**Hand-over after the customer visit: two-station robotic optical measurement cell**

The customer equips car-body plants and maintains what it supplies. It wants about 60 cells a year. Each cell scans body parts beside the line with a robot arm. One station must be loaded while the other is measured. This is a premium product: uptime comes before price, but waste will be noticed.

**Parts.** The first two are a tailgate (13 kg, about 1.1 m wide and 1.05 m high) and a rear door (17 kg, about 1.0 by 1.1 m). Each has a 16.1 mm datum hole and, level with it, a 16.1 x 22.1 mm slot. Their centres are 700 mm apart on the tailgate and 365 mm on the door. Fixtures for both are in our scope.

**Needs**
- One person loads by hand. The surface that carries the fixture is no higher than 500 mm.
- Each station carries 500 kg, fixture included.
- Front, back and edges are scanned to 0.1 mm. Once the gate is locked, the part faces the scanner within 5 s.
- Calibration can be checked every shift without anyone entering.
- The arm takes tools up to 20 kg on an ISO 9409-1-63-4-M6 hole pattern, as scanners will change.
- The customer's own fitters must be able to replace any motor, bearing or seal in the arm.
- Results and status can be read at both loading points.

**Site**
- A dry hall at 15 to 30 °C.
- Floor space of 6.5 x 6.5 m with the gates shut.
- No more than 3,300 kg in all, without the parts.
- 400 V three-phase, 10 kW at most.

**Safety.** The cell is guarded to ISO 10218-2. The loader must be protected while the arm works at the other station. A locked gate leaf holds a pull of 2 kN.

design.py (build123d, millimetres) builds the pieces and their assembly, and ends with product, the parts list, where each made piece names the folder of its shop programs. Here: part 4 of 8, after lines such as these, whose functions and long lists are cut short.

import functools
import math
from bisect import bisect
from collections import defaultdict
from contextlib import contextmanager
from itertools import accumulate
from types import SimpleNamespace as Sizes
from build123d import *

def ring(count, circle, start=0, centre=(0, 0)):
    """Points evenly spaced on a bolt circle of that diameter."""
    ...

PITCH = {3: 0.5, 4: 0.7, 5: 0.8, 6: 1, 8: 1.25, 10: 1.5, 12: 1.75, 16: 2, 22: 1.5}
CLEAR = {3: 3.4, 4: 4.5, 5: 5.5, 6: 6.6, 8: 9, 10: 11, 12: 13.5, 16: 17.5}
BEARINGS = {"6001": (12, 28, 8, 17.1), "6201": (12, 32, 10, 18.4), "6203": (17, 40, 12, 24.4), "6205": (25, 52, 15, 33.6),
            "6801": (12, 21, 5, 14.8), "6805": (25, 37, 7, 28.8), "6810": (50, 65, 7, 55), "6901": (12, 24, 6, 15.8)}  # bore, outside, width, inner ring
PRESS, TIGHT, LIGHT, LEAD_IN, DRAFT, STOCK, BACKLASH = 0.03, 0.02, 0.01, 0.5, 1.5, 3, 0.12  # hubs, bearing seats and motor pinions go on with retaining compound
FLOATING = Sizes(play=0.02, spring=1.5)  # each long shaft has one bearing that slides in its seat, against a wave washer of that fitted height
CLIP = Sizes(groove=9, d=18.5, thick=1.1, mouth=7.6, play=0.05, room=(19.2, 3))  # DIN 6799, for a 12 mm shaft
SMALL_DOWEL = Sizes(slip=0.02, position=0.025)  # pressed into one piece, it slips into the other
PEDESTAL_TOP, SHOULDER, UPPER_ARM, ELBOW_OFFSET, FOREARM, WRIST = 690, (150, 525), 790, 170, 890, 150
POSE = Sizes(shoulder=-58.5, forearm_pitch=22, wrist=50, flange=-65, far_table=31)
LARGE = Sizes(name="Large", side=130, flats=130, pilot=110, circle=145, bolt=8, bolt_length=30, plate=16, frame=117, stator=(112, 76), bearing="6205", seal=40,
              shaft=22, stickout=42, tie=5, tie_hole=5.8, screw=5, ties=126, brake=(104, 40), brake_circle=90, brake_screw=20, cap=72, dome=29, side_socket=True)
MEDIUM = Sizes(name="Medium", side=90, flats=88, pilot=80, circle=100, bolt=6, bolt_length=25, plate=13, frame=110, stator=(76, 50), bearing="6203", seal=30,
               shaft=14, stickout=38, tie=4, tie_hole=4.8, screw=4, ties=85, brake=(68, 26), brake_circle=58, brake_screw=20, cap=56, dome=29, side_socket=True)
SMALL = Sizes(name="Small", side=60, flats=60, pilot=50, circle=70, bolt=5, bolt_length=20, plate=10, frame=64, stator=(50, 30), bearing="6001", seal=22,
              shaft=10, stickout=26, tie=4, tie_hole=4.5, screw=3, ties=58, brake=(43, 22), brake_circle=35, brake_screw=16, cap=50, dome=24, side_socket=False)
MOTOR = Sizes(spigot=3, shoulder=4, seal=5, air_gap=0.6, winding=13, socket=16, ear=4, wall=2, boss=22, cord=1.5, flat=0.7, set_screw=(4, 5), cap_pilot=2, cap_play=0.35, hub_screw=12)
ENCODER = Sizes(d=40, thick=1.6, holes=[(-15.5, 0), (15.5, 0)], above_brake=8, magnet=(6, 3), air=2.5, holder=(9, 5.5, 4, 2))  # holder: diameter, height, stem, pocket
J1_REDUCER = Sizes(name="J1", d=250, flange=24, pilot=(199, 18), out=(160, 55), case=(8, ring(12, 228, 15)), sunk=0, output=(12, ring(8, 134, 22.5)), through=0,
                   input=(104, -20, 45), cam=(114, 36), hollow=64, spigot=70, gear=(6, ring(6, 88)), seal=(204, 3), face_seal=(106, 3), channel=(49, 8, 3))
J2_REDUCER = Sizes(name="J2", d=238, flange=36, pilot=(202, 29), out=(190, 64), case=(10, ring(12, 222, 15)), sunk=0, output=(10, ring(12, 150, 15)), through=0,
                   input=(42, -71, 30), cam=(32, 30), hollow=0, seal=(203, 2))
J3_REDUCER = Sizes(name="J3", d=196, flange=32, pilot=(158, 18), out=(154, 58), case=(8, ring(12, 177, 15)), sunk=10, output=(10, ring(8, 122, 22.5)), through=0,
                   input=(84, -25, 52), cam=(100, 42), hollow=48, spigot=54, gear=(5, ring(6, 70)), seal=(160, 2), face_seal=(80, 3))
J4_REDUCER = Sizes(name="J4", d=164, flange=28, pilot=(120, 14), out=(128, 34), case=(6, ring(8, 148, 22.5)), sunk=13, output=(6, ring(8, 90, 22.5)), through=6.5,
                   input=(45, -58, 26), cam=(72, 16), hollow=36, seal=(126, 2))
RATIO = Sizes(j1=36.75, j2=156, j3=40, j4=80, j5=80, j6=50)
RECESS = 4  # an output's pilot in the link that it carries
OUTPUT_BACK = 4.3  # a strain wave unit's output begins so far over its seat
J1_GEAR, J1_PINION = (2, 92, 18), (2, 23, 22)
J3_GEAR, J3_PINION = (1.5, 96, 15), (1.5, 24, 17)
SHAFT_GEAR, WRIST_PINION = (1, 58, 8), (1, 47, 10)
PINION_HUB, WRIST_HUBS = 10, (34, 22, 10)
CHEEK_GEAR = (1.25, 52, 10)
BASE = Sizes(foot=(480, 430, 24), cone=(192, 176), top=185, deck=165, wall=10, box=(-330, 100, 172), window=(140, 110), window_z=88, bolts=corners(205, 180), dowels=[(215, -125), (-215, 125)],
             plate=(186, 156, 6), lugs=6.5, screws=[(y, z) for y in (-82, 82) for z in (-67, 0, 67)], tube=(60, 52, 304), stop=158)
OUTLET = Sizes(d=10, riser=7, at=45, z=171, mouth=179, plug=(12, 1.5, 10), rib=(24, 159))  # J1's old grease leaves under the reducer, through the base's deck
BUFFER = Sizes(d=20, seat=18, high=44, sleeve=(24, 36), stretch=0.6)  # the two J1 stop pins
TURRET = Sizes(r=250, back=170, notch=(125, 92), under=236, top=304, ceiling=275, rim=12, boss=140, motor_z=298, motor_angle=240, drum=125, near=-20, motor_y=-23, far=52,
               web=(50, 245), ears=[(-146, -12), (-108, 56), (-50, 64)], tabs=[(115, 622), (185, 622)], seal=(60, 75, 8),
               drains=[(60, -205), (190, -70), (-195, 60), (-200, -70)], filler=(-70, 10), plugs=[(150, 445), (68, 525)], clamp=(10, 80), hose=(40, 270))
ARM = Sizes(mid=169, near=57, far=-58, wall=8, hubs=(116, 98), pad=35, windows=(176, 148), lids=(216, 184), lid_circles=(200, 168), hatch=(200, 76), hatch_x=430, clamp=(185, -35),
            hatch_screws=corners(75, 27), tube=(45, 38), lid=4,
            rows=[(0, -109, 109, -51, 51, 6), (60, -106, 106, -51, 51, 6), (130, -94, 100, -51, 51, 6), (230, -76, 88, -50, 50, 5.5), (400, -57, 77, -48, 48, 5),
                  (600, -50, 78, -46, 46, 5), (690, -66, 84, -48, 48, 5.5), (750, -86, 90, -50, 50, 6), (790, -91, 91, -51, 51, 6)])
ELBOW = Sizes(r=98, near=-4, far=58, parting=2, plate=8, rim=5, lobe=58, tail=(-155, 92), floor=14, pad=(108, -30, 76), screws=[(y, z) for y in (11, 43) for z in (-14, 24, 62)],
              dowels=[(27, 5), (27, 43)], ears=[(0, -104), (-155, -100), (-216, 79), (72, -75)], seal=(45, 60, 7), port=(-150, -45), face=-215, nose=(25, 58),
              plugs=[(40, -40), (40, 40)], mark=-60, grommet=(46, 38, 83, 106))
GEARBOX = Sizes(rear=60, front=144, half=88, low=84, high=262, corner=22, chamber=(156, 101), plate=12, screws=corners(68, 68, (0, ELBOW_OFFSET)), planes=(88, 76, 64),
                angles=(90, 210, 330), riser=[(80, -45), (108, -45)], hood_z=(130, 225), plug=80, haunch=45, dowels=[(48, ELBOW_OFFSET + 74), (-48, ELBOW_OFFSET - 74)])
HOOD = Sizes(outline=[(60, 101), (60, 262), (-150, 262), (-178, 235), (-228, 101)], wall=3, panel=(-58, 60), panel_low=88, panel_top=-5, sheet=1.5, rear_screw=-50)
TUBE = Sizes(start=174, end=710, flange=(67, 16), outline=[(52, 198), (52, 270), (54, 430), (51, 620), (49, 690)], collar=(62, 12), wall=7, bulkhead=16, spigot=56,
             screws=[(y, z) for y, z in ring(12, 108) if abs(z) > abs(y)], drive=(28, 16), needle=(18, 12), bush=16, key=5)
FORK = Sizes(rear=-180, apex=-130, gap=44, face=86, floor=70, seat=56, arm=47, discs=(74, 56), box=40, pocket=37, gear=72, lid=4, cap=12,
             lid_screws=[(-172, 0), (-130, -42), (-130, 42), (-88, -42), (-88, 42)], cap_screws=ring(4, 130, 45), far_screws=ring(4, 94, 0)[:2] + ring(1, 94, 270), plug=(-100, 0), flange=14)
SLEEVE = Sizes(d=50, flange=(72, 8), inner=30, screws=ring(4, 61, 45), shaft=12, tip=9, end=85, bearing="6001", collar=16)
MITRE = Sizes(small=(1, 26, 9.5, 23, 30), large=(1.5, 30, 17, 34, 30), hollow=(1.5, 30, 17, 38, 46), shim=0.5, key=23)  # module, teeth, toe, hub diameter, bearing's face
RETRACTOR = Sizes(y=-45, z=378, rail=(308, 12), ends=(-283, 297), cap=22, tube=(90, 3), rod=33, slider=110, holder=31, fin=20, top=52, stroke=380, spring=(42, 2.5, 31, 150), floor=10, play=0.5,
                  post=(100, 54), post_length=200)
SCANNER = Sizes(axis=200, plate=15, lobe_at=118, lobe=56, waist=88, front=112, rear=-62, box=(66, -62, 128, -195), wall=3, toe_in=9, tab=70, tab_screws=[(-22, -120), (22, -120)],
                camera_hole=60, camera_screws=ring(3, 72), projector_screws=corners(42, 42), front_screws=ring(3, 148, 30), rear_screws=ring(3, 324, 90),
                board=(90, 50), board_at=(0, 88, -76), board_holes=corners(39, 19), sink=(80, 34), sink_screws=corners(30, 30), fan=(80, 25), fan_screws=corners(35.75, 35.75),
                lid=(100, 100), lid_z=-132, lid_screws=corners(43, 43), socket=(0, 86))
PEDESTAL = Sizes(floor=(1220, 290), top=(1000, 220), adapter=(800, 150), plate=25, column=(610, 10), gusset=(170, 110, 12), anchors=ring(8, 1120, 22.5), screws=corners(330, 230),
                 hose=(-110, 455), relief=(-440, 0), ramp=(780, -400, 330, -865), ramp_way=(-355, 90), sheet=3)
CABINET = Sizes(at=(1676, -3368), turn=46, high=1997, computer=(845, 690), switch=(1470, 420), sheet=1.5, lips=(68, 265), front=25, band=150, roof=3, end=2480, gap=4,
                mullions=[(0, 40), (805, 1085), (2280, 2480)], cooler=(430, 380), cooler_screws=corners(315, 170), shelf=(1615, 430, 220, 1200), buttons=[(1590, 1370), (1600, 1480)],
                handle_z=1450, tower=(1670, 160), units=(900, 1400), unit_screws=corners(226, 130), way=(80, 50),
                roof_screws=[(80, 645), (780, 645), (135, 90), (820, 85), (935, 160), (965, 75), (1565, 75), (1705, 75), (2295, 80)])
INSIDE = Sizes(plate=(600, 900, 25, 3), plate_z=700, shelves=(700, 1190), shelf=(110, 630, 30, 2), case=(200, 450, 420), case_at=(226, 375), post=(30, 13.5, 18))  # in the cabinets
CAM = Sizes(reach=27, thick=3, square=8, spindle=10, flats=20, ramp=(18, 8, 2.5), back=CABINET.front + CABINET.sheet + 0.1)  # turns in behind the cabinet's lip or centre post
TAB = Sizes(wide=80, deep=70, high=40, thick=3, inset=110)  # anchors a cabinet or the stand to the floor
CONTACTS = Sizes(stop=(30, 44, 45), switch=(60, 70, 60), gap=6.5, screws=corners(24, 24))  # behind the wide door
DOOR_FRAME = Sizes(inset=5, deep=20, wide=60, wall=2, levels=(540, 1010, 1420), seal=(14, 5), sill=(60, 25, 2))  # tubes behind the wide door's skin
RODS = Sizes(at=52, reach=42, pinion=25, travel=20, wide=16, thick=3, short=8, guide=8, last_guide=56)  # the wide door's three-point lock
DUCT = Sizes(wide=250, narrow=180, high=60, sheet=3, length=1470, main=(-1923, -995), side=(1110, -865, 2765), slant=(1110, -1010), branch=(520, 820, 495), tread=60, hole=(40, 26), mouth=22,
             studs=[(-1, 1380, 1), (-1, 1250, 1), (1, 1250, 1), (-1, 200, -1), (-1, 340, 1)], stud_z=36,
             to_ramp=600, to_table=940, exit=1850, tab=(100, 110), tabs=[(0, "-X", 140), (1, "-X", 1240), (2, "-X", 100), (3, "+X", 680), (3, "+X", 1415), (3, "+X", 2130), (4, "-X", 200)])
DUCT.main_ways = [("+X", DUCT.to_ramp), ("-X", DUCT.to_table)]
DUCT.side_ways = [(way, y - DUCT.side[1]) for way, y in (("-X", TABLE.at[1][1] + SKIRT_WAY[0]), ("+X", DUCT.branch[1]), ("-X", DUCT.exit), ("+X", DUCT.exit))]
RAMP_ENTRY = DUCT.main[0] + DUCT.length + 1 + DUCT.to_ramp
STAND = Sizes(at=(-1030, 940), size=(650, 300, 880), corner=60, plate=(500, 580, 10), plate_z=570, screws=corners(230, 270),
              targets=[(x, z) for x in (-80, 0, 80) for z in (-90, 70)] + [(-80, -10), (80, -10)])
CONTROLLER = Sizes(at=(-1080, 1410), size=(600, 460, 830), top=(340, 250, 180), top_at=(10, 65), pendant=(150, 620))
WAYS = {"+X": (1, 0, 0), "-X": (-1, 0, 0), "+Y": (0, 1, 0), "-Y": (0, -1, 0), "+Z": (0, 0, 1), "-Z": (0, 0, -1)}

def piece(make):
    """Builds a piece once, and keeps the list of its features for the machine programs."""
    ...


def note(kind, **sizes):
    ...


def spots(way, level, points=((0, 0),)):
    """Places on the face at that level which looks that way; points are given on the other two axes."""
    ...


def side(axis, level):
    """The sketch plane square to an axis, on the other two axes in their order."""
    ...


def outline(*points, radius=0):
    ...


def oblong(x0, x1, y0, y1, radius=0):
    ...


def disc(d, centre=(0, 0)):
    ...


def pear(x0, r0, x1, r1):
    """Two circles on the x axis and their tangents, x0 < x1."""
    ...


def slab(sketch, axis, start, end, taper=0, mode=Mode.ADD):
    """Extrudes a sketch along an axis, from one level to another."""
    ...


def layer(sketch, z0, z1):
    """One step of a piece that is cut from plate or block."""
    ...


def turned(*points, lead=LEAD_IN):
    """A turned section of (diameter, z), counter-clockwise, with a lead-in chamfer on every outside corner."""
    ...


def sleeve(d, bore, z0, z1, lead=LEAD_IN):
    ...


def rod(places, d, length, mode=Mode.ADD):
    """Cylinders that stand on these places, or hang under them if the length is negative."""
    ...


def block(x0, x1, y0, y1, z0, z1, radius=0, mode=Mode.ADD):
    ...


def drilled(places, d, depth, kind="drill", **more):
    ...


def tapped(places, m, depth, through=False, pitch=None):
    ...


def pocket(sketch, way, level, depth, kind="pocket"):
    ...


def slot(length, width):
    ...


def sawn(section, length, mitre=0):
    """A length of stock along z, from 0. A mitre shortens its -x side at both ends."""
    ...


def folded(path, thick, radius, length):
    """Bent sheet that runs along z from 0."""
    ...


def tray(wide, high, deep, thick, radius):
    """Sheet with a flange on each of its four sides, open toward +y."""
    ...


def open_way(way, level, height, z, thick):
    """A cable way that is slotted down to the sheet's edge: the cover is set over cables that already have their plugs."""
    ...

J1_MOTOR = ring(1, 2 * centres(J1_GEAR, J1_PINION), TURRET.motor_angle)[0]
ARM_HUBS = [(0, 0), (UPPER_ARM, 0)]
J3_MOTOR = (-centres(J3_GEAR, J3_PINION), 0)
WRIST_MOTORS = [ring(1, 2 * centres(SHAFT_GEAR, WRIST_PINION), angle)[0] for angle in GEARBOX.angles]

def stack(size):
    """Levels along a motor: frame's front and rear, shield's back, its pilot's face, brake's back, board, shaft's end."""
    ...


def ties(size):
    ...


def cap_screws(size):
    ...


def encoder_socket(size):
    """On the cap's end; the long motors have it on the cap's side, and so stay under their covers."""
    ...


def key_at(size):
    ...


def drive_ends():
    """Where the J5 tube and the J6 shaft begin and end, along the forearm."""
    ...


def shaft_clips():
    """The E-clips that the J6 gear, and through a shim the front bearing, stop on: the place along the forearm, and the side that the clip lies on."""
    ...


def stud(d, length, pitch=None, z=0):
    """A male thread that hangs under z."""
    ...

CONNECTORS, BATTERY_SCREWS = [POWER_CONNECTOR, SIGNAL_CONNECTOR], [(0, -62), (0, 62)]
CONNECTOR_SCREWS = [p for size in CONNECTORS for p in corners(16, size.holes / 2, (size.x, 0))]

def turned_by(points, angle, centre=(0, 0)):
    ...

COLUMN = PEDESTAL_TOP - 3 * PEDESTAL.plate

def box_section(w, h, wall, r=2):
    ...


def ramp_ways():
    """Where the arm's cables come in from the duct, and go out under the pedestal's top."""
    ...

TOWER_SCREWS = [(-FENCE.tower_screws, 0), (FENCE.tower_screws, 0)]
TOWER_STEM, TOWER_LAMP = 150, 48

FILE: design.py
@piece
def make_tower_stem():
    with BuildPart() as part:
        turned((0, 0), (70, 0), (70, 5), (36, 5), (34, 20), (25, 22), (25, 105), (70, 125), (70, TOWER_STEM), (0, TOWER_STEM))
        drilled(spots("+Z", 5, TOWER_SCREWS), 7, 5)
    return part.part


@piece
def make_tower_lamp(high):
    with BuildPart() as part:
        turned((0, 0), (70, 0), (70, high), (0, high), lead=1.5)
    return part.part


# ================================================================ cabinets: x along the front, +y into the cell
CABINET_DOOR = CABINET.high - 2 * CABINET.band - 2 * CABINET.gap
SWITCH_AT = CABINET.computer[0] + CABINET.gap
SMALL_DOOR = (CABINET.mullions[1][0] - CABINET.mullions[0][1] - 3 * CABINET.gap) / 2
WIDE_DOOR = CABINET.mullions[2][0] - CABINET.mullions[1][1] - 2 * CABINET.gap
WIDE_DOOR_AT = (CABINET.mullions[1][1] + CABINET.gap, CABINET.band + CABINET.gap)
DOOR_LOCK = (45, CABINET.handle_z - WIDE_DOOR_AT[1])
KEY_LOCK = (SMALL_DOOR - DOOR_LOCK[0], DOOR_LOCK[1])
ROD_LOCK = (RODS.at, DOOR_LOCK[1])
DOOR_LAP = DOOR_FRAME.inset + DOOR_FRAME.deep  # how far the cabinet's lips and sills reach behind the wide door
FRAME_BACK = CABINET.sheet + DOOR_FRAME.deep - CABINET.front
ROD_GUIDES = [RODS.last_guide, *DOOR_FRAME.levels, CABINET_DOOR - RODS.last_guide]
DOOR_LEAD = (CABINET.shelf[0] - 50 - WIDE_DOOR_AT[0], CABINET.shelf[3] + 20 - WIDE_DOOR_AT[1])  # the touch panel's cable way
DOOR_BUTTONS = [(x - WIDE_DOOR_AT[0], z - WIDE_DOOR_AT[1]) for x, z in CABINET.buttons]


@piece
def make_cabinet_shell(switch):
    (wide, deep), t = CABINET.switch if switch else CABINET.computer, CABINET.sheet
    with BuildPart() as part:
        folded([(wide - CABINET.lips[0], 0), (wide, 0), (wide, deep), (0, deep), (0, 0), (CABINET.lips[switch], 0)], t, 2 * t, CABINET.high)
        drilled(spots("+Y", deep, [(wide / 4, CABINET.way[1])]), CABINET.way[0], t)  # cable way
    return part.part


@piece
def make_cabinet_front(wide, length):
    """A band or mullion: a shallow channel that is open toward +y."""
    t = CABINET.sheet
    with BuildPart() as part:
        folded([(0, 0), (0, -CABINET.front), (wide, -CABINET.front), (wide, 0)], t, 2 * t, length)
    return part.part


@piece
def make_cabinet_door(wide, lock, controls=False):
    """The lock's hole has two flats, so that its housing can't turn."""
    t, face, flat = CABINET.sheet, -CABINET.front, CAM.flats / 2 + 0.1
    with BuildPart() as part:
        tray(wide, CABINET_DOOR, CABINET.front, t, 2 * t)
        pocket(Pos(*lock) * (disc(22.4) & oblong(-flat, flat, -20, 20)), "-Y", face, t)
        if controls:
            drilled(spots("-Y", face, [DOOR_LEAD, *DOOR_BUTTONS]), 22.4, t)
            drilled(spots("-Y", face, turned_by(CONTACTS.screws, 0, DOOR_BUTTONS[1])), CLEAR[4], t)
    return part.part


@piece
def make_door_upright():
    with BuildPart() as part:
        sawn(box_section(DOOR_FRAME.deep, DOOR_FRAME.deep, DOOR_FRAME.wall), CABINET_DOOR - 2 * DOOR_FRAME.inset)
    return part.part


@piece
def make_door_stiffener():
    """A rod's guide takes the middle hole; at the door's top and bottom, an outer one."""
    shift = RODS.last_guide - DOOR_FRAME.inset - DOOR_FRAME.wide / 2
    with BuildPart() as part:
        sawn(box_section(DOOR_FRAME.deep, DOOR_FRAME.wide, DOOR_FRAME.wall), WIDE_DOOR - 2 * DOOR_LAP)
        tapped(spots("+X", DOOR_FRAME.deep / 2, [(y, RODS.at - DOOR_LAP) for y in (-shift, 0, shift)]), 5, DOOR_FRAME.wall, through=True)
    return part.part


@piece
def make_door_seal():
    """Is drawn free; the shut door squeezes it by 30%."""
    (wide, thick), x = DOOR_FRAME.seal, DOOR_FRAME.inset + DOOR_FRAME.deep / 2
    outer, inner = (oblong(u, WIDE_DOOR - u, u, CABINET_DOOR - u) for u in (x - wide / 2, x + wide / 2))
    with BuildPart() as part:
        slab(outer - inner, "Y", FRAME_BACK, FRAME_BACK + thick)
    return part.part


@piece
def make_door_sill():
    """Closes the gap over or under the wide door; the seal bears on its front, and a lock rod on its back."""
    high, deep, thick = DOOR_FRAME.sill
    with BuildPart() as part:
        folded([(0, 0), (0, -high), (deep, -high)], thick, thick, WIDE_DOOR - 2 * DOOR_LAP)
    return part.part


def make_mullion(k):
    start, end = CABINET.mullions[k]
    return make_cabinet_front(end - start, CABINET.high - 2 * CABINET.band)


@piece
def make_centre_post():
    """Stands behind the meeting edges of the two small doors."""
    wide, web, deep = INSIDE.post
    with BuildPart() as part:
        folded([(-wide, 0), (-web, 0), (-web, deep), (web, deep), (web, 0), (wide, 0)], CABINET.sheet, 2, CABINET.high)
    return part.part


@piece
def make_cabinet_shelf():
    """Spans the computer cabinet; drawn with the cabinet's y as x."""
    front, rear, flange, thick = INSIDE.shelf
    with BuildPart() as part:
        folded([(rear, -flange), (rear, 0), (front, 0), (front, -flange)], thick, thick, CABINET.computer[0] - 2 * CABINET.sheet)
    return part.part


@piece
def make_mounting_plate():
    wide, high, deep, thick = INSIDE.plate
    with BuildPart() as part:
        folded([(-wide / 2, 0), (-wide / 2, -deep), (wide / 2, -deep), (wide / 2, 0)], thick, thick, high)
        tapped(spots("-Y", -deep, [(x, z - INSIDE.plate_z + v) for z in CABINET.units for x, v in CABINET.unit_screws]), 6, thick, through=True)
    return part.part


@piece
def make_roof(strap_holes):
    (wide, deep), shallow, x, y = CABINET.computer, CABINET.switch[1], *CABINET.tower
    end = SWITCH_AT + CABINET.switch[0]
    with BuildPart() as part:
        layer(outline((0, -CABINET.front), (CABINET.end, -CABINET.front), (CABINET.end, 10), (end + 60, 110), (end + 60, shallow - 90), (end, shallow), (wide, shallow), (wide, deep), (0, deep)), 0, CABINET.roof)
        tapped(spots("+Z", CABINET.roof, [(x + u, y + v) for u, v in TOWER_SCREWS] + CABINET.roof_screws + strap_holes), 6, CABINET.roof, through=True)
        drilled(spots("+Z", CABINET.roof, [CABINET.tower]), 12, CABINET.roof)
        a, b = CABINET.cooler
        tapped(spots("+Z", CABINET.roof, [(a + u, b + v) for u, v in CABINET.cooler_screws]), 6, CABINET.roof, through=True)
        pocket(oblong(a - 220, a + 220, b - 130, b + 130, 8), "+Z", CABINET.roof, CABINET.roof)
    return part.part


@piece
def make_shelf():
    """Drawn with the cabinet's y as x."""
    _, wide, deep, _ = CABINET.shelf
    with BuildPart() as part:
        folded([(0, -90), (0, 0), (-deep, 0), (-deep, -25)], 2, 2, wide)
    return part.part


@piece
def make_touch_panel():
    with BuildPart() as part:
        block(-140, 140, -80, 80, 0, 22, 10)
        block(-125, 125, -66, 66, 20, 22, 3, Mode.SUBTRACT)
    return part.part


@piece
def make_mouse():
    with BuildPart() as part:
        slab(Rot(0, 0, 90) * slot(110, 60), "Z", 0, 32)
        fillet(part.faces().sort_by(Axis.Z)[-1].edges(), 22)
    return part.part


@piece
def make_panel_device(kind):
    """Sits in a 22 mm hole: stop button, main switch or socket."""
    with BuildPart() as part:
        if kind == "stop":
            turned((0, 0), (60, 0), (60, 2), (24, 2), (24, 18), (40, 20), (38, 32), (0, 35), lead=0)
        elif kind == "switch":
            block(-33, 33, -33, 33, 0, 10, 6)
            block(-8, 8, -28, 28, 10, 36, 4)
            drilled(spots("+Z", 10, CONTACTS.screws), CLEAR[4], 10)
        else:
            turned((0, 0), (28, 0), (28, 3), (22, 3), (22, 34), (14, 44), (0, 44))
        rod([Pos(0, 0, 0)], 22, -14) if kind == "switch" else stud(22, 14)
    return part.part


@piece
def make_lock_housing(handle):
    """A quarter-turn lock for a 22 mm hole with two flats, with a lockable handle or for a key. A pocket at its rear bounds the turn."""
    with BuildPart() as part:
        if handle:
            block(-18, 18, -130, 30, 0, 14, 8)
        else:
            rod([Pos(0, 0, 0)], 28, 4)
        stud(22, 14)
        for sign in (-1, 1):
            block(*sorted((sign * CAM.flats / 2, sign * CAM.flats)), -11, 11, -14, 0, mode=Mode.SUBTRACT)
        drilled(spots("-Z", -14), CAM.spindle + 0.1, 28)
        slab(disc(18) & oblong(-2, 10, -2, 10), "Z", -14, -10, mode=Mode.SUBTRACT)
    return part.part

@piece
def make_lock_spindle(handle):
    face, end, half = 14.1 if handle else 4.1, 0.2 - CAM.back - CAM.thick, CAM.square / 2
    with BuildPart() as part:
        turned((0, -CAM.back), (14, -CAM.back), (14, -14.1), (CAM.spindle, -14.1), (CAM.spindle, face), (16, face), (16, face + 3), (0, face + 3), lead=0)
        if handle:
            block(-11, 11, -120, 14, face, 28, 6)
        else:
            block(-1.2, 1.2, -5, 5, face + 1, face + 3, mode=Mode.SUBTRACT)
        block(0, 8.5, -2, 2, -16, -10.5)
        block(-half, half, -half, half, end, -CAM.back)
        tapped(spots("-Z", end), 6, 13)
    return part.part


@piece
def make_lock_cam(rods=False):
    """On the wide door it carries the pinion for the two rods, and a ramp on its leading edge draws the door onto the seal."""
    half, (long, wide, fall) = CAM.square / 2 + 0.05, CAM.ramp
    with BuildPart() as part:
        slab(pear(6 - (RODS.reach if rods else CAM.reach), 6, 0, 11) - oblong(-half, half, -half, half), "Z", 0, CAM.thick)
        if rods:
            sleeve(RODS.pinion, 14, -RODS.thick - 1, 0, 0)
            slab(outline((0, CAM.thick), (wide, CAM.thick), (wide, CAM.thick - fall)), "X", -RODS.reach, long - RODS.reach, mode=Mode.SUBTRACT)
    return part.part


@piece
def make_lock_rod(way):
    """In the cam's frame, along +y. Its wedge draws the door onto the seal; way 1 is the upper rod."""
    half, rack, knee, back = RODS.wide / 2, RODS.pinion / 2 + 0.5, RODS.pinion / 2 + RODS.travel + 3, -RODS.thick - 0.5
    length = (CABINET_DOOR - ROD_LOCK[1] if way > 0 else ROD_LOCK[1]) - RODS.short
    level = lambda y: CAM.back + CAM.thick - CABINET.front - y
    nose, sole = level(DOOR_FRAME.sill[2] + 0.1), level(FRAME_BACK + 0.2)
    with BuildPart() as part:
        slab(outline((-rack - 9, -10), (-rack, -10), (-rack, knee), (half, knee), (half, length), (-half, length), (-half, knee + 12), (-rack - 9, knee + 12)), "Z", back, -0.5)
        slab(outline((length, -0.5), (length - 9, nose), (length - 24, nose), (length - 24, -0.5)), "X", -half, half)
        for y in [way * (z - ROD_LOCK[1]) + RODS.travel / 2 for z in ROD_GUIDES if way * (z - ROD_LOCK[1]) > 0]:
            block(-half, half, y - RODS.travel / 2 - 7, y + RODS.travel / 2 + 7, back, sole)
            slab(Pos(0, y) * Rot(0, 0, 90) * slot(RODS.travel + RODS.guide, RODS.guide + 0.2), "Z", back, sole, mode=Mode.SUBTRACT)
    return part.part


@piece
def make_shoulder_screw():
    """Guides a lock rod, or stands in a curtain bracket's hole."""
    high = CAM.back + CAM.thick - CABINET.front + RODS.thick + 0.6 - FRAME_BACK
    with BuildPart() as part:
        turned((0, 0), (RODS.guide, 0), (RODS.guide, high), (15, high), (15, high + 4), (0, high + 4), lead=0.3)
        stud(5, 8)
        slab(outline(*ring(6, 4.6)), "Z", high + 1, high + 4, mode=Mode.SUBTRACT)
    return part.part


@piece
def make_isolator():
    """Its four posts bear on the door, and take the screws of the switch's front plate."""
    (wide, high, deep), post = CONTACTS.switch, CONTACTS.gap - CABINET.sheet
    with BuildPart() as part:
        block(-wide / 2, wide / 2, -high / 2, high / 2, 0, deep, 3)
        rod(spots("-Z", 0, CONTACTS.screws), 10, post)
        tapped(spots("-Z", -post, CONTACTS.screws), 4, 11)
        drilled(spots("-Z", 0), 22.4, 10)
    return part.part


@piece
def make_contact_block(wide, high, deep):
    with BuildPart() as part:
        block(-wide / 2, wide / 2, -high / 2, high / 2, 0, deep, 3)
        tapped(spots("-Z", 0), 22, 10)
    return part.part


@piece
def make_anchor_tab():
    with BuildPart() as part:
        folded([(0, TAB.high), (0, 0), (TAB.deep, 0)], TAB.thick, TAB.thick, TAB.wide)
        drilled(spots("-Y", 0, [(TAB.deep - 22, TAB.wide / 2)]), 14, TAB.thick)
    return part.part


@piece
def make_lock_nut():
    with BuildPart() as part:
        slab(outline(*ring(6, 31)), "Z", 0, 5)
        tapped(spots("+Z", 5), 22, 5, through=True)
    return part.part


@piece
def make_cooler():
    with BuildPart() as part:
        block(-300, 300, -210, 210, 0, 380, 8)
        block(-330, 330, -210, 210, 0, 3, 8)
        for k in range(12):
            block(-240, 240, -210, -202, 80 + 20 * k, 92 + 20 * k, mode=Mode.SUBTRACT)
        drilled(spots("+Z", 3, CABINET.cooler_screws), CLEAR[6], 3)
    return part.part


@piece
def make_cabinet_unit(deep):
    """Is screwed to the mounting plate from the front, by its ears."""
    with BuildPart() as part:
        block(-210, 210, -150, 150, 0, deep, 6)
        block(-240, 240, -150, 150, 0, 3, 6)
        drilled(spots("+Z", 3, CABINET.unit_screws), CLEAR[6], 3)
    return part.part


@piece
def make_tower_case():
    wide, deep, high = INSIDE.case
    with BuildPart() as part:
        block(-wide / 2, wide / 2, -deep / 2, deep / 2, 0, high, 6)
    return part.part


@piece
def make_controller():
    wide, deep, high = CONTROLLER.size
    with BuildPart() as part:
        block(-wide / 2, wide / 2, -deep / 2, deep / 2, 0, high, 25)
        slab(oblong(30 - deep / 2, deep / 2 - 30, 60, high - 40, 8), "X", wide / 2, wide / 2 - 3, mode=Mode.SUBTRACT)  # its door opens toward the free floor
        (x, z), y = CONTROLLER.pendant, deep / 2
        for u in (x - 60, x + 40):  # the pendant's hooks
            slab(outline((y, z - 155), (y + 61, z - 155), (y + 61, z - 110), (y + 56, z - 110), (y + 56, z - 150), (y, z - 150)), "X", u, u + 20)
    return part.part


@piece
def make_pendant():
    """The teach pendant, with its screen and stop button; its lead leaves toward -y."""
    with BuildPart() as part:
        block(-100, 100, -150, 150, 0, 55, 25)
        block(-70, 70, -10, 100, 53, 55, 4, Mode.SUBTRACT)
        rod(spots("+Z", 55, [(68, 124)]), 30, 20)
    return part.part


@piece
def make_scanner_supply():
    wide, deep, high = CONTROLLER.top
    with BuildPart() as part:
        block(-wide / 2, wide / 2, -deep / 2, deep / 2, 0, high, 10)
    return part.part


# ================================================================ floor ducts and the calibration stand
@piece
def make_duct(wide, length, ways=(), tread=False):
    half = wide / 2
    with BuildPart() as part:
        folded([(half, 0), (half, DUCT.high), (-half, DUCT.high), (-half, 0)], DUCT.sheet, DUCT.sheet, length)
        for way, z in ways:
            open_way(way, sum(WAYS[way]) * half, DUCT.hole[1], z, DUCT.sheet)
        if tread:
            marks = [Pos(DUCT.tread * (row - 1), DUCT.tread * (k + 1)) * Rot(0, 0, 45 + 90 * (row + k)) * slot(44, 8) for row in range(3) for k in range(int(length / DUCT.tread) - 1)]
            slab(Sketch([mark.face() for mark in marks]), "Y", DUCT.high, DUCT.high - DUCT.sheet, mode=Mode.SUBTRACT)
            for mark in marks:
                note("pocket", face=(side("Y", DUCT.high) * mark).face(), way="+Y", depth=DUCT.sheet)
    return part.part


@piece
def make_duct_junction():
    """Covers the place where three ducts meet, about the start of the slanting one."""
    (near, far), (x, y), lap = (DUCT.main[1] - DUCT.slant[1] + v for v in (-DUCT.wide / 2, DUCT.wide / 2)), (DUCT.narrow / 2, DUCT.side[1] - DUCT.slant[1]), 30
    with BuildPart() as part:
        layer(outline((-x - lap, near), *turned_by([(lap, -DUCT.wide / 2), (lap, DUCT.wide / 2)], -45), (x, x), (x, y + lap), (-x, y + lap), (-x, far), (-x - lap, far), radius=3), 0, DUCT.sheet)
    return part.part


@piece
def make_duct_tab():
    """Anchors a duct, whose side lies at x = 0."""
    wide, reach = DUCT.tab
    with BuildPart() as part:
        layer(oblong(0, reach, -wide / 2, wide / 2, 2), 0, DUCT.sheet)
        drilled(spots("+Z", DUCT.sheet, [(reach - 35, 0)]), 14, DUCT.sheet)
    return part.part


@piece
def make_stand_shell():
    x, y, high = STAND.size[0] / 2, STAND.size[1] / 2, STAND.size[2]
    with BuildPart() as part:
        folded([(-x, y), (-x, -y), (x, -y), (x, y)], 3, STAND.corner, high)
        drilled(spots("-Y", -y, [(u, STAND.plate_z + v) for u, v in STAND.screws]), CLEAR[6], 3)
    return part.part


@piece
def make_stand_lid():
    x, y = STAND.size[0] / 2, STAND.size[1] / 2
    with BuildPart() as part:
        layer(oblong(-x, x, -y, 3 * y, STAND.corner + 3) & oblong(-x, x, -y, y), 0, 3)
    return part.part


@piece
def make_calibration_plate():
    wide, high, thick = STAND.plate
    with BuildPart() as part:
        layer(oblong(-wide / 2, wide / 2, -high / 2, high / 2, 8), 0, thick)
        tapped(spots("+Z", thick, STAND.screws + STAND.targets), 6, thick, through=True)
    return part.part


@piece
def make_target():
    with BuildPart() as part:
        turned((0, 0), (30, 0), (30, 4), (0, 4))
        stud(6, 7)
    return part.part


# ================================================================ putting it together
places, bodies, joins, joints, loops, couples, drives, stops, mounted, order = defaultdict(list), defaultdict(list), [], [], [], [], [], [], [], []
open_steps = [order]
X, Y, Z, BACK, NEAR, BELOW = (WAYS[way] for way in ("+X", "+Y", "+Z", "-X", "-Y", "-Z"))
ALONG, FLIP = Location(Plane((0, 0, 0), Y, X)), Rot(180, 0, 0)  # a piece's z along x; a piece upside down
SCREW_NAMES = {"ISO4762": "Screw M", "ISO7380": "Button screw M", "TAPPING": "Tapping screw "}


def point(frame, *at):
    return [round(v, 3) for v in (frame * Pos(*at)).position] if at else [round(v, 3) for v in frame.position]


def heading(frame, way=Z):
    return [round(v, 6) + 0 for v in (frame * Pos(*way)).position - frame.position]


def up(frame, z):
    return frame * Pos(0, 0, z)


def at(frame, way, level, points=((0, 0),)):
    return [frame * spot for spot in spots(way, level, points)]


def copy(name, body, place, **fixed):
    """Places one copy; `fixed` names the joins that hold it, such as press="Base-1"."""
    places[name].append(place)
    new = f"{name}-{len(places[name])}"
    bodies[body].append(new)
    joins.extend([new, other, kind] for kind, others in fixed.items() for other in ([others] if isinstance(others, str) else others))
    return new


def step(copies, frame, way, travel):
    open_steps[-1].append({"put": copies, **({"from": heading(frame, way), "travel": travel} if open_steps[-1] else {})})
    return copies


def put(name, body, place, way=Z, travel=120, **fixed):
    """One copy, or a list of them side by side; they come from that way in the piece's own axes."""
    if isinstance(place, list):
        return step([copy(name, body, p, **fixed) for p in place], place[0], way, travel)
    return step([copy(name, body, place, **fixed)], place, way, travel)[0]


def screws(m, length, body, where, standard="ISO4762", clear=2):
    """Machine screws on the arm and tables go in with threadlocker."""
    return put(f"{SCREW_NAMES[standard]}{m}x{length}", body, where, Z, length + clear)


@contextmanager
def group(name, frame, way=Z, travel=200, **more):
    """What is built aside, and then goes in as one."""
    open_steps.append([])
    yield
    steps = open_steps.pop()
    first = not open_steps[-1]
    open_steps[-1] += [{"group": name, "steps": steps}, {"put": ["@" + name], **({} if first else {"from": heading(frame, way), "travel": travel}), **more}]


def bearing(number, place, shaft, housing, way=Z, travel=100):
    """Shaft and housing are each (body, the copy that the ring is pressed to, if it is there yet)."""
    rings = [copy(f"Bearing {number} {ring}", body, place, press=seat) for ring, (body, seat) in (("inner", shaft), ("outer", housing))]
    return step(rings, place, way, travel)


def through_bolt(m, length, grams):
    """Longer than cap screws come; head and thread are those of ISO 4762."""
    thread = {"male": True, "d": m, "pitch": PITCH[m], "from": [0, 0, 2 * m + 12 - length], "to": [0, 0, -length]}
    return {"bought": f"through-bolt M{m} x {length}, cap head, class 8.8", "grams": grams, "material": "steel", "finish": "blackened steel", "threads": [thread]}


def located(d, points, z):
    """Reamed holes whose place is held closely."""
    return {"features": [{"at": [*p, z], "d": d, "position": SMALL_DOWEL.position} for p in points]}


def dowel_pair(body, where, seat):
    """A round dowel and a diamond pin, which takes up the error in the holes' distance."""
    first, second = where
    toward = (second.inverse() * first).position
    put("Dowel 12x30", body, first, Z, 20, press=seat)
    put("Diamond pin", body, second * Rot(0, 0, math.degrees(math.atan2(toward.Y, toward.X))), Z, 20, press=seat)


def hinge(name, on, frame, moves=None, **more):
    joints.append({"name": name, "type": "hinge", "on": on, "moves": moves or name, "at": point(frame), "axis": heading(frame), **more})


def follows(name, drive, ratio, between, **more):
    couples.append({"follows": name, "drive": drive, "ratio": round(ratio, 6), "between": between, **more})


def same_way(a, b):
    return round(Vector(heading(a)).dot(Vector(heading(b))))


def meshing(gear_at, gear, pinion_at, pinion):
    """Turns a pinion so that its teeth stand in the gear's gaps."""
    there, back = (math.degrees(math.atan2(v.Y, v.X)) for v in ((gear_at.inverse() * pinion_at).position, (pinion_at.inverse() * gear_at).position))
    return pinion_at * Rot(0, 0, back + (180 + same_way(gear_at, pinion_at) * there * gear[1]) / pinion[1])


def mitred(gear_at, mate_at, sizes):
    """Turns a mitre gear so that its teeth stand in its mate's gaps; both places lie on the apex."""
    there, back = (math.degrees(math.atan2(v.Y, v.X)) for v in ((a.inverse() * up(b, 1)).position for a, b in ((gear_at, mate_at), (mate_at, gear_at))))
    return mate_at * Rot(0, 0, (there + back + 180 / sizes[1]) % (360 / sizes[1]))


def mitre_gear(name, sizes, bore, body, frame, shaft, key_level=MITRE.key):
    """Goes on with its key, against the shim, chosen at assembly, that gives it its mounting distance."""
    put(f"Shim {bore}", body, up(frame, sizes[4] - MITRE.shim), BELOW, 30)
    key(bore, body, frame, key_level, shaft)
    if sizes is not MITRE.small:
        return put(name, body, frame, BELOW, 30, press=shaft)
    wheel = put(name, body, frame, BELOW, 30)
    put("Set screw", body, at(frame, "-X", -(bore + LIGHT) / 2 - MOTOR.set_screw[1], [(0, MITRE.key)]), Z, 12)
    return wheel


def cheek_gear(body, frame, shaft):
    """Slips on its key, and an E-clip keeps it: it comes off again by hand."""
    key(SLEEVE.shaft, body, frame, FORK.gear + CHEEK_GEAR[2] / 2, shaft)
    wheel = put("Cheek gear", body, up(frame, FORK.gear), Z, 20)
    put("E-clip", body, up(frame, FORK.gear + CHEEK_GEAR[2] + CLIP.play), BACK, 16)
    return wheel


def key(shaft, body, frame, z, seat):
    return put(f"Key {shaft}", body, up(frame, z), X, 12, press=seat)


def reducer(size, frame, case, output, driven=None, turned=None):
    """A reducer's case, output and input, each on the body that carries it."""
    parts = [copy(f"{size.name} reducer {part}", body, place) for part, body, place in [("case", case, frame), ("output", output, turned or frame)] + ([("input", *driven)] if driven else [])]
    step(parts, frame, Z, 220)
    return parts


def o_ring(size, frame, body, way, travel):
    put(f"{size.name} O-ring", body, up(frame, math.copysign(0.4 * size.seal[1], size.flange)), way, travel)


def face_seal(size, seat, body):
    """Lies in the link's recess, inside the bolt circle of a hollow reducer's output. The guide tube is pressed in with sealing compound."""
    put(f"{size.name} output O-ring", body, up(seat, 0.4 * size.face_seal[1]), Z, 140)


def case_screws(size, frame, body, length):
    level = size.flange - math.copysign(size.sunk, size.flange)
    screws(size.case[0], length, body, at(frame, "+Z" if size.flange > 0 else "-Z", level, size.case[1]))


plugs, motors, lugs = {}, [], {}


def earth(name, body, place, sheet, kind="Earth stud"):
    put(kind, body, place, Z, 20, weld=sheet)
    lugs[name] = [body, point(place, 19, 0, 5), heading(place, BACK)]


def servo(axis, size, frame, body, pinion=None, leads=(180, 0), travel=120, input_at=None):
    """Builds a motor and bolts it on. pinion: its name, sizes, hub and level, and the gear that it drives with its place and sizes; or it carries its reducer's input gear."""
    name, z, rotor, width = size.name, stack(size), f"{axis} rotor", BEARINGS[size.bearing][2]
    turn = meshing(pinion.gear_at, pinion.gear, frame, pinion.sizes) if pinion else frame * Rot(0, 0, 0)
    front, rear, cap = z.front + MOTOR.spigot, z.rear - MOTOR.spigot, up(frame, z.back)
    power, signal = at(frame, "+X", size.flats / 2, [(0, z.rear - 15)])[0], frame * encoder_socket(size)
    with group(f"{axis} motor", frame, Z, travel):
        flange = put(f"{name} motor flange", body, frame)
        put(f"{name} motor seal", body, up(frame, -MOTOR.spigot), BELOW, 20, press=flange)
        with group(f"{axis} motor's rotor", frame, Z, 80):
            shaft = put(f"{name} motor shaft", rotor, turn)
            magnets = put(f"{name} rotor", rotor, up(turn, front + MOTOR.winding), Z, 200, press=shaft)
            bearing(size.bearing, up(frame, front - width), (rotor, shaft), (body, flange), BELOW)
            bearing(size.bearing, up(frame, rear), (rotor, shaft), (body, []))
        with group(f"{axis} motor's frame", frame, Z, 200):
            housing = put(f"{name} motor frame", body, up(frame, z.front))
            stator = put(f"{name} stator", body, up(frame, front), Z, 120, glue=housing)
            put("Socket", body, power, Z, 10)
        put(f"Wave washer {size.bearing}", body, up(frame, rear + width), Z, 70)
        put(f"{name} motor shield", body, up(frame, z.rear), Z, 90)
        screws(size.tie, 10 * math.ceil((z.rear + size.tie) / 10), body, at(frame, "+Z", z.back, ties(size)))
        step([copy(f"{name} brake", body, up(frame, z.pilot)), copy(f"{name} brake disc", rotor, up(turn, z.pilot), press=shaft)], frame, Z, 50)
        screws(size.screw, size.brake_screw, body, at(frame, "+Z", z.pilot + size.brake_screw - 2 * size.screw, ring(3, size.brake_circle, 60)))
        holder = put("Magnet holder", rotor, up(turn, z.end), Z, 10, glue=shaft)
        put("Encoder magnet", rotor, up(turn, z.board - ENCODER.air - ENCODER.magnet[1]), Z, 10, glue=holder)  # magnetised across its diameter
        with group(f"{axis} encoder", frame, Z, 70):
            put(f"{name} encoder cap", body, cap)
            put("Encoder socket", body, signal, Z, 10)
            put("Encoder board", body, up(frame, z.board + ENCODER.thick) * FLIP, Z, 50)
            screws(2.2, 6.5, body, at(frame, "-Z", z.board, ENCODER.holes), "TAPPING")
        screws(size.screw, {3: 10, 4: 12, 5: 16}[size.screw], body, at(cap, "+Z", MOTOR.ear, cap_screws(size)))
        key(size.shaft, rotor, turn, key_at(size), shaft)
        put(f"{name} motor O-ring", body, up(frame, -0.4 * MOTOR.cord), BELOW, 70)
        if pinion:
            wheel, level = put(pinion.name, rotor, up(turn, pinion.level), BELOW, 60, press=shaft), pinion.level + pinion.sizes[2] + pinion.hub - 5
        else:
            wheel, level = put(f"{axis} reducer input", rotor, input_at, Z, 60), -MOTOR.shoulder - MOTOR.hub_screw
        put("Set screw", rotor, at(turn, "-X", -size.shaft / 2 - MOTOR.set_screw[1], [(0, level)]), Z, 12)
    screws(size.bolt, size.bolt_length, body, at(frame, "+Z", size.plate, ring(4, size.circle, 45)))
    plugs[axis] = [socket * Rot(0, 0, spin) for socket, spin in zip((power, signal), leads)]
    for kind, plug in zip(("Plug", "Signal plug"), plugs[axis]):
        put(kind, body, plug, Z, 10)
    hinge(rotor, body, frame)
    motors.append((size, frame, body))
    if pinion:
        follows(rotor, pinion.joint, -same_way(frame, pinion.axis) * pinion.gear[1] / pinion.sizes[1], [wheel, pinion.wheel])
    return Sizes(by=[stator, magnets], wheel=wheel)


def drive(axis, by, rated, peak, speed, **more):
    """Rated is the motor's torque x the ratio x the gearing's efficiency, or the reducer's rating if that is less."""
    drives.append({"joint": axis, "by": by, "rated": rated, "peak": peak, "speed": speed, "brake": True, **more})


def centre_drive(size, frame, case, output, gear, screw, turned=None):
    """A hollow reducer with the gear on its input."""
    driven, gear_at = f"{size.name} input", up(frame, size.input[1]) * FLIP
    with group(f"{size.name} drive", frame, Z, 120):
        parts = reducer(size, frame, case, output, (driven, frame), turned=turned)
        wheel = put(f"{size.name} gear", driven, gear_at, Z, 30)
        screws(size.gear[0], screw, driven, at(gear_at, "+Z", gear[2] - size.gear[0] - 0.5, size.gear[1]))
        o_ring(size, frame, case, BELOW, 60)
    case_screws(size, frame, case, 5 * round((size.flange - size.sunk + 12) / 5))
    hinge(driven, case, frame)
    return parts, dict(gear=gear, gear_at=gear_at, wheel=wheel, joint=driven, axis=frame)


# ---------------------------------------------------------------- the links' frames in the pose
ROBOT = Pos(0, 0, PEDESTAL_TOP)
SHOULDER_AT = ROBOT * Pos(SHOULDER[0], 0, SHOULDER[1])
ARM_AT = SHOULDER_AT * Pos(0, ARM.mid, 0) * Rot(0, POSE.shoulder - 90, 0) * Rot(90, 0, 0)
ELBOW_AT = SHOULDER_AT * Rot(0, POSE.shoulder, 0) * Pos(0, 0, UPPER_ARM) * Rot(0, -POSE.shoulder - POSE.forearm_pitch, 0)
GEARBOX_AT, FOREARM_AT = ELBOW_AT * ALONG, ELBOW_AT * Pos(0, 0, ELBOW_OFFSET) * ALONG
WRIST_AT = ELBOW_AT * Pos(FOREARM, 0, ELBOW_OFFSET)
HAND_AT = WRIST_AT * Rot(0, -POSE.wrist, 0)
FLANGE_AT = HAND_AT * Pos(WRIST, 0, 0) * ALONG * Rot(0, 0, POSE.flange)
SCANNER_AT = FLANGE_AT * Pos(-SCANNER.plate / 2, 0, SCANNER.axis) * ALONG
RETRACTOR_AT = ELBOW_AT * Pos(0, RETRACTOR.y, RETRACTOR.z) * ALONG
CONNECTORS_AT = at(ROBOT, "-X", BASE.box[0], [(0, BASE.window_z)])[0] * Rot(0, 0, 180)
clamps = {}


def train(way, mate_at, sizes):
    """The places of three cheek gears in mesh, from the one on the J5 axis back to the one that a mitre gear drives."""
    frames = at(WRIST_AT, way, 0, [(0, 0), (FORK.apex / 2, 0), (FORK.apex, 0)])
    frames[2] = mitred(mate_at, frames[2], sizes)
    for k in (1, 0):
        frames[k] = meshing(frames[k + 1], CHEEK_GEAR, frames[k], CHEEK_GEAR)
    return frames


APEX_AT = up(FOREARM_AT, FOREARM + FORK.apex) * FLIP
J5_TRAIN, J6_TRAIN = train("-Y", APEX_AT, MITRE.large), train("+Y", APEX_AT, MITRE.small)


def pedestal():
    plate, wide = PEDESTAL.plate, PEDESTAL.ramp[0]
    floor = put("Floor plate", "frame", Pos())
    column = put("Column", "frame", Pos(0, 0, plate), weld=floor)
    top = put("Pedestal top", "frame", Pos(0, 0, plate + COLUMN), weld=column)
    for angle in (45, 135, 225, 315):
        put("Column gusset", "frame", Rot(0, 0, angle) * Pos(PEDESTAL.column[0] / 2, PEDESTAL.gusset[2] / 2, plate) * Rot(90, 0, 0), X, 220, weld=[column, floor, top])
    adapter = put("Adapter plate", "frame", up(ROBOT, -plate))
    dowel_pair("frame", at(ROBOT, "+Z", -16, BASE.dowels), adapter)
    screws(16, 45, "frame", at(ROBOT, "+Z", 0, PEDESTAL.screws))
    clamps["pedestal"] = ROBOT * Pos(*PEDESTAL.hose, -plate) * Rot(0, 0, 90)
    put("Hose clamp", "frame", clamps["pedestal"], Z, 20)
    put("Harness clamp", "frame", at(ROBOT, "-Z", -2 * plate, [PEDESTAL.relief]), Z, 20)
    with group("ramp", Pos(), NEAR, 500):
        ramp = put("Ramp", "frame", Pos(-wide / 2, 0, 0) * ALONG)
        for x, way in ((-wide / 2 - PEDESTAL.sheet, BELOW), (wide / 2, Z)):
            put("Ramp cheek", "frame", Pos(x, 0, 0) * ALONG, way, 20, weld=ramp)
        earth("ramp", "frame", Location(Plane((RAMP_ENTRY + 150, PEDESTAL.ramp[3] + PEDESTAL.sheet, DUCT.hole[1]), BACK, Y)), ramp)
        for way in ramp_ways():
            put("Duct grommet", "frame", Pos(-wide / 2, 0, 0) * ALONG * way * FLIP, Z, 8)
    mounted.extend([floor, ramp])


def stop_buffer(body, place, casting):
    pin = put("Stop buffer", body, place, Z, 30, press=casting)
    put("Buffer sleeve", body, up(place, BUFFER.high - BUFFER.sleeve[1] - 2), Z, 45, press=pin)


def base_and_turret():
    j1, j2 = at(ROBOT, "-Z", TURRET.under)[0], at(SHOULDER_AT, "+Y", TURRET.far)[0]
    with group("base and turret", ROBOT, Z, 100):
        base = put("Base", "frame", ROBOT)
        put("J1 guide tube", "frame", up(ROBOT, BASE.deck), Z, 40, press=base)
        stop_buffer("frame", ROBOT * Pos(-BASE.stop, 0, BASE.top), base)
        face_seal(J1_REDUCER, up(ROBOT, BASE.top - RECESS), "frame")
        put("Outlet plug", "frame", at(ROBOT, "+Y", OUTLET.mouth, [(0, OUTLET.z)]), Z, 15)
        with group("turret", ROBOT, Z, 160):
            turret = put("Turret", "turret", ROBOT)
            put("J1 seal", "turret", up(ROBOT, TURRET.ceiling), BELOW, 70, press=turret)
            put("Oil plug", "turret", at(ROBOT, "+Z", TURRET.top, [TURRET.filler]), Z, 10)
            put("Oil plug", "turret", at(ROBOT, "-Y", TURRET.motor_y, TURRET.plugs), Z, 10)
            put("Harness clamp", "turret", ROBOT * Pos(*TURRET.clamp, TURRET.top) * Rot(0, 0, 90), Z, 20)
            (case, _, driven), stage = centre_drive(J1_REDUCER, j1, "turret", "frame", J1_GEAR, 25)
            follows("J1 input", "J1", RATIO.j1, [driven, case], unit=True)
            stop_buffer("turret", at(ROBOT, "-Z", TURRET.under, [(BASE.stop, 0)])[0], turret)
            clamps["turret"] = at(ROBOT, "+Y", TURRET.back, [TURRET.hose])[0]
            put("Hose clamp", "turret", clamps["turret"], Z, 25)
            motor = servo("J1", LARGE, ROBOT * Pos(*J1_MOTOR, TURRET.motor_z) * Rot(0, 0, TURRET.motor_angle + 90), "turret",
                          Sizes(name="J1 pinion", sizes=J1_PINION, hub=PINION_HUB, level=-LARGE.stickout, **stage), (90, 180), 60)
            drive("J1", motor.by, 980, 2450, 195)
            motor_at = at(SHOULDER_AT, "-Y", TURRET.motor_y)[0] * Rot(0, 0, 180)
            with group("J2 drive", j2, Z, 120):
                _, output = reducer(J2_REDUCER, j2, "turret", "upper arm", turned=up(ARM_AT, ARM.mid - TURRET.far) * FLIP)
                o_ring(J2_REDUCER, j2, "turret", BELOW, 90)
            case_screws(J2_REDUCER, j2, "turret", 55)
            motor = servo("J2", LARGE, motor_at, "turret", leads=(0, 0), travel=120, input_at=j2 * Rot(0, 0, 180))
            follows("J2 rotor", "J2", -RATIO.j2, [motor.wheel, output], unit=True)
            drive("J2", motor.by, 1590, 3200, 175)
        screws(J1_REDUCER.output[0], 35, "frame", at(ROBOT, "-Z", BASE.deck, J1_REDUCER.output[1]))
        with group("connector plate", CONNECTORS_AT, Z, 30):
            earth("robot", "frame", at(CONNECTORS_AT, "+Z", BASE.plate[2], [(-46, -63)])[0], put("Connector plate", "frame", CONNECTORS_AT))
        screws(6, 16, "frame", at(CONNECTORS_AT, "+Z", BASE.plate[2], BASE.screws))
        for name, size in zip(("Base connector", "Encoder connector"), CONNECTORS):
            put(name, "frame", at(CONNECTORS_AT, "+Z", BASE.plate[2], [(size.x, 0)]), Z, 30)
        put("Battery box", "frame", at(CONNECTORS_AT, "+Z", BASE.plate[2]), Z, 90)
        screws(4, 12, "frame", at(CONNECTORS_AT, "+Z", BASE.plate[2] + BASE.lugs, CONNECTOR_SCREWS + BATTERY_SCREWS))
    for bolt in at(ROBOT, "+Z", BASE.foot[2], BASE.bolts):
        screws(16, 45, "frame", [bolt])
    put("Waist cover", "turret", ROBOT, Z, 330)
    screws(5, 20, "turret", at(ROBOT, "+Z", TURRET.top + 10, TURRET.ears))
    put("Shoulder cover", "turret", ROBOT, NEAR, 280)
    screws(5, 12, "turret", at(ROBOT, "-Y", TURRET.motor_y - 4, TURRET.tabs), "ISO7380")
    hinge("J1", "frame", ROBOT, "turret", range=[-170, 170])


def upper_arm():
    with group("upper arm", ARM_AT, BELOW, 200):
        arm = put("Upper arm", "upper arm", ARM_AT)
        put("J3 guide tube", "upper arm", ARM_AT * Pos(UPPER_ARM, 0, ARM.pad), Z, 40, press=arm)
        face_seal(J3_REDUCER, ARM_AT * Pos(UPPER_ARM, 0, ARM.near - RECESS), "upper arm")
        hatch = at(ARM_AT, "-Z", ARM.far, [(ARM.hatch_x, 12)])[0]
        put("Arm hatch", "upper arm", hatch, Z, 20)
        screws(5, 12, "upper arm", at(hatch, "+Z", ARM.lid, ARM.hatch_screws), "ISO7380")
        clamps["arm"] = at(ARM_AT, "-Z", ARM.far, [ARM.clamp])[0] * Rot(0, 0, 90)
        put("Hose clamp", "upper arm", clamps["arm"], Z, 20)
    close_hub(0, J2_REDUCER, "Shoulder lid")
    hinge("J2", "turret", at(SHOULDER_AT, "+Y", TURRET.far)[0], "upper arm", range=[-100 - POSE.shoulder, 160 - POSE.shoulder])  # the bare arm's; here the controller's zones keep it off the pedestal


def close_hub(end, size, name):
    hub = at(ARM_AT, "-Z", 0, [ARM_HUBS[end]])[0]
    put("Washer", "upper arm", at(hub, "+Z", -ARM.pad, size.output[1]), Z, 10)
    screws(size.output[0], 35, "upper arm", at(hub, "+Z", 2 - ARM.pad, size.output[1]))
    put(name, "upper arm", up(hub, -ARM.far), Z, 20)
    screws(5, 12, "upper arm", at(hub, "+Z", ARM.lid - ARM.far, ring(6, ARM.lid_circles[end], 30)), "ISO7380")
    if not end:
        put("Grommet", "upper arm", up(hub, -ARM.far), Z, 20)


def elbow():
    j3 = at(ELBOW_AT, "+Y", ELBOW.far)[0]
    with group("elbow", ELBOW_AT, NEAR, 400):
        casing = put("Elbow casing", "elbow", ELBOW_AT)
        put("J3 seal", "elbow", at(ELBOW_AT, "-Y", ELBOW.floor)[0], BELOW, 70, press=casing)
        put("Oil plug", "elbow", at(ELBOW_AT, "-Y", ELBOW.near, ELBOW.plugs), Z, 10)
        (case, _, driven), stage = centre_drive(J3_REDUCER, j3, "elbow", "upper arm", J3_GEAR, 20, ARM_AT * Pos(UPPER_ARM, 0, ARM.mid - ELBOW.far) * FLIP)
        follows("J3 input", "J3", RATIO.j3, [driven, case], unit=True)
        motor = servo("J3", MEDIUM, at(ELBOW_AT, "-Y", ELBOW.near, [J3_MOTOR])[0] * Rot(0, 0, 180), "elbow",
                      Sizes(name="J3 pinion", sizes=J3_PINION, hub=PINION_HUB, level=-MEDIUM.stickout, **stage), (0, 180), 60)
        drive("J3", motor.by, 590, 1500, 180)
        cover = put("Elbow cover", "elbow", ELBOW_AT, NEAR, 220)
        put("Hood grommet", "elbow", ELBOW_AT * Pos(*ELBOW.port, ELBOW.grommet[2]), Z, 20, press=cover)
        screws(5, 16, "elbow", at(ELBOW_AT, "-Y", ELBOW.near - ELBOW.rim, ELBOW.ears))
        put("Dowel 8x24", "elbow", at(ELBOW_AT, "+X", ELBOW.pad[0] - 10, ELBOW.dowels), Z, 20, press=casing)
        with group("forearm unit", ELBOW_AT, X, 380):
            forearm_unit()
        screws(8, 50, "elbow", at(GEARBOX_AT, "+Z", GEARBOX.front, ELBOW.screws))
        put("Motor hood", "elbow", ELBOW_AT, BACK, 240)
        put("Service panel", "elbow", up(GEARBOX_AT, HOOD.panel[0]), BACK, 120)
        seam, skin = GEARBOX.rear - GEARBOX.plate / 2, -GEARBOX.half - HOOD.sheet
        screws(4, 12, "elbow", at(ELBOW_AT, "-Y", skin, [(seam, z) for z in GEARBOX.hood_z]), "ISO7380")
        screws(4, 12, "elbow", at(ELBOW_AT, "+Y", GEARBOX.half, [(seam, z) for z in GEARBOX.hood_z]), "ISO7380")
        screws(2.9, 9.5, "elbow", at(ELBOW_AT, "-Y", skin, [(HOOD.rear_screw, z) for z in GEARBOX.hood_z]), "TAPPING")
    close_hub(1, J3_REDUCER, "Elbow lid")
    bend = POSE.forearm_pitch + POSE.shoulder
    hinge("J3", "upper arm", j3 * FLIP, "elbow", range=[-85 - bend, 240 - bend])

def forearm_unit():
    """The gearbox with its three motors, the forearm with the two shafts in it, and the wrist. All run in semi-fluid grease; plates, lids and flanges go on with sealant."""
    j4, apex, ((tube_start, tube_end), (shaft_start, shaft_end)) = up(FOREARM_AT, GEARBOX.front), FOREARM + FORK.apex, drive_ends()
    planes, width, ((rear_clip, _), (front_clip, _)) = [up(FOREARM_AT, x) for x in GEARBOX.planes], BEARINGS["6805"][2], shaft_clips()
    gearbox = put("Wrist gearbox", "elbow", GEARBOX_AT)
    put("Dowel 6x16", "elbow", at(GEARBOX_AT, "-Z", GEARBOX.rear + 9, GEARBOX.dowels), Z, 20, press=gearbox)
    put("Oil plug", "elbow", at(GEARBOX_AT, "+X", GEARBOX.half, [(ELBOW_OFFSET, GEARBOX.plug)]), Z, 10)
    with group("forearm", FOREARM_AT, Z, 160):
        forearm = put("Forearm", "forearm", FOREARM_AT)
        # Tube and shaft are located at their mitre gears, and float at the motors' end.
        put("Wave washer 6805", "forearm", up(FOREARM_AT, TUBE.start + RECESS + width), BELOW, 30)
        inner, _ = bearing("6805", up(FOREARM_AT, TUBE.start + RECESS), ("J5 tube", []), ("forearm", []), BELOW, 30)
        tube = put("Drive tube", "J5 tube", FOREARM_AT, Z, 680, press=inner)
        bearing("6805", up(FOREARM_AT, TUBE.end + RECESS - width), ("J5 tube", tube), ("forearm", forearm), Z, 40)
        hollow = mitre_gear("Hollow mitre gear", MITRE.hollow, 25, "J5 tube", APEX_AT, tube, MITRE.hollow[4] - TUBE.key)
        put("Steady bush", "J5 tube", up(FOREARM_AT, (tube_start + tube_end) / 2), Z, 400, glue=tube)  # takes no thrust, and is set by a stepped mandrel
        put("Needle bearing", "J5 tube", up(FOREARM_AT, tube_start), BELOW, 40, press=tube)
        with group("J6 shaft", FOREARM_AT, Z, 720):
            shaft = put("Drive shaft", "J6 shaft", up(FOREARM_AT, shaft_start))
            put("E-clip", "J6 shaft", up(FOREARM_AT, front_clip - CLIP.play - CLIP.thick), BACK, 16)
            put("Shim 12", "J6 shaft", up(FOREARM_AT, front_clip), Z, 40)
            bearing("6801", up(FOREARM_AT, tube_end - BEARINGS["6801"][2]), ("J6 shaft", shaft), ("J5 tube", tube), Z, 40)
            small = mitre_gear("Small mitre gear", MITRE.small, SLEEVE.shaft, "J6 shaft", APEX_AT, shaft)
        with group("J4 drive", j4, BELOW, 160):
            _, output, driven = reducer(J4_REDUCER, j4, "elbow", "forearm", ("J4 input", j4))
            key(J4_REDUCER.input[0], "J4 input", j4, J4_REDUCER.input[1] + 6.5, driven)
            wheels = [put("J4 gear", "J4 input", planes[0], BELOW, 20, press=driven)]
            o_ring(J4_REDUCER, j4, "elbow", BELOW, 60)
        screws(J4_REDUCER.output[0], 35, "forearm", at(j4, "-Z", OUTPUT_BACK + J4_REDUCER.through, J4_REDUCER.output[1]))
    case_screws(J4_REDUCER, j4, "elbow", 25)
    hinge("J4", "elbow", j4, "forearm", range=[-200, 200])  # the bare arm's; the retractor covers all of J5, and with the scanner on the controller keeps J4 and J6 within what J5 leaves of its stroke
    hinge("J4 input", "elbow", j4)
    follows("J4 input", "J4", -RATIO.j4, [driven, output], unit=True)
    for axis, bore, seat, body, plane in (("J5", 25, tube, "J5 tube", planes[1]), ("J6", SLEEVE.shaft, shaft, "J6 shaft", planes[2])):
        if seat == shaft:
            put("E-clip", body, up(FOREARM_AT, rear_clip + CLIP.play), BACK, 16)
        key(bore, body, plane, SHAFT_GEAR[2] / 2, seat)
        wheels.append(put(f"{axis} gear", body, plane, BELOW, 50, press=seat))
        hinge(body, "forearm", FOREARM_AT)  # its motor turns with J4 as well, which the controller makes up for
    last = up(FOREARM_AT, GEARBOX.rear - BEARINGS["6901"][2])
    for k in (1, 2):
        put("Shim 12", "J6 shaft", up(planes[2], -k * MITRE.shim), BELOW, 20)
    put("Spacer ring", "J6 shaft", up(FOREARM_AT, GEARBOX.rear), BELOW, 20)
    bearing("6901", last, ("J6 shaft", shaft), ("elbow", []), BELOW, 20)
    put("Wave washer 6901", "elbow", up(last, -FLOATING.spring), BELOW, 20)
    put("Motor plate", "elbow", GEARBOX_AT, BELOW, 40)
    rear = GEARBOX.rear - GEARBOX.plate
    screws(6, 25, "elbow", at(GEARBOX_AT, "-Z", rear, GEARBOX.screws))
    for k, axis, joint, spin, figures in ((2, "J6", "J6 shaft", -90, (33, 73, 550)), (1, "J5", "J5 tube", -90, (82, 178, 360)), (0, "J4", "J4 input", 0, (90, 250, 360))):
        stage = Sizes(name=f"{axis} pinion", sizes=WRIST_PINION, hub=WRIST_HUBS[k], level=rear - GEARBOX.planes[k] - SHAFT_GEAR[2] - 1, gear=SHAFT_GEAR, gear_at=planes[k], wheel=wheels[k], joint=joint, axis=FOREARM_AT)
        motor = servo(axis, SMALL, at(FOREARM_AT, "-Z", rear, [WRIST_MOTORS[k]])[0] * Rot(0, 0, spin), "elbow", stage, (90, 0 if k else 90), 70)
        drive(axis, motor.by, *figures, **({"with": f"J{3 + k}"} if k else {}))
    wrist(hollow, small)
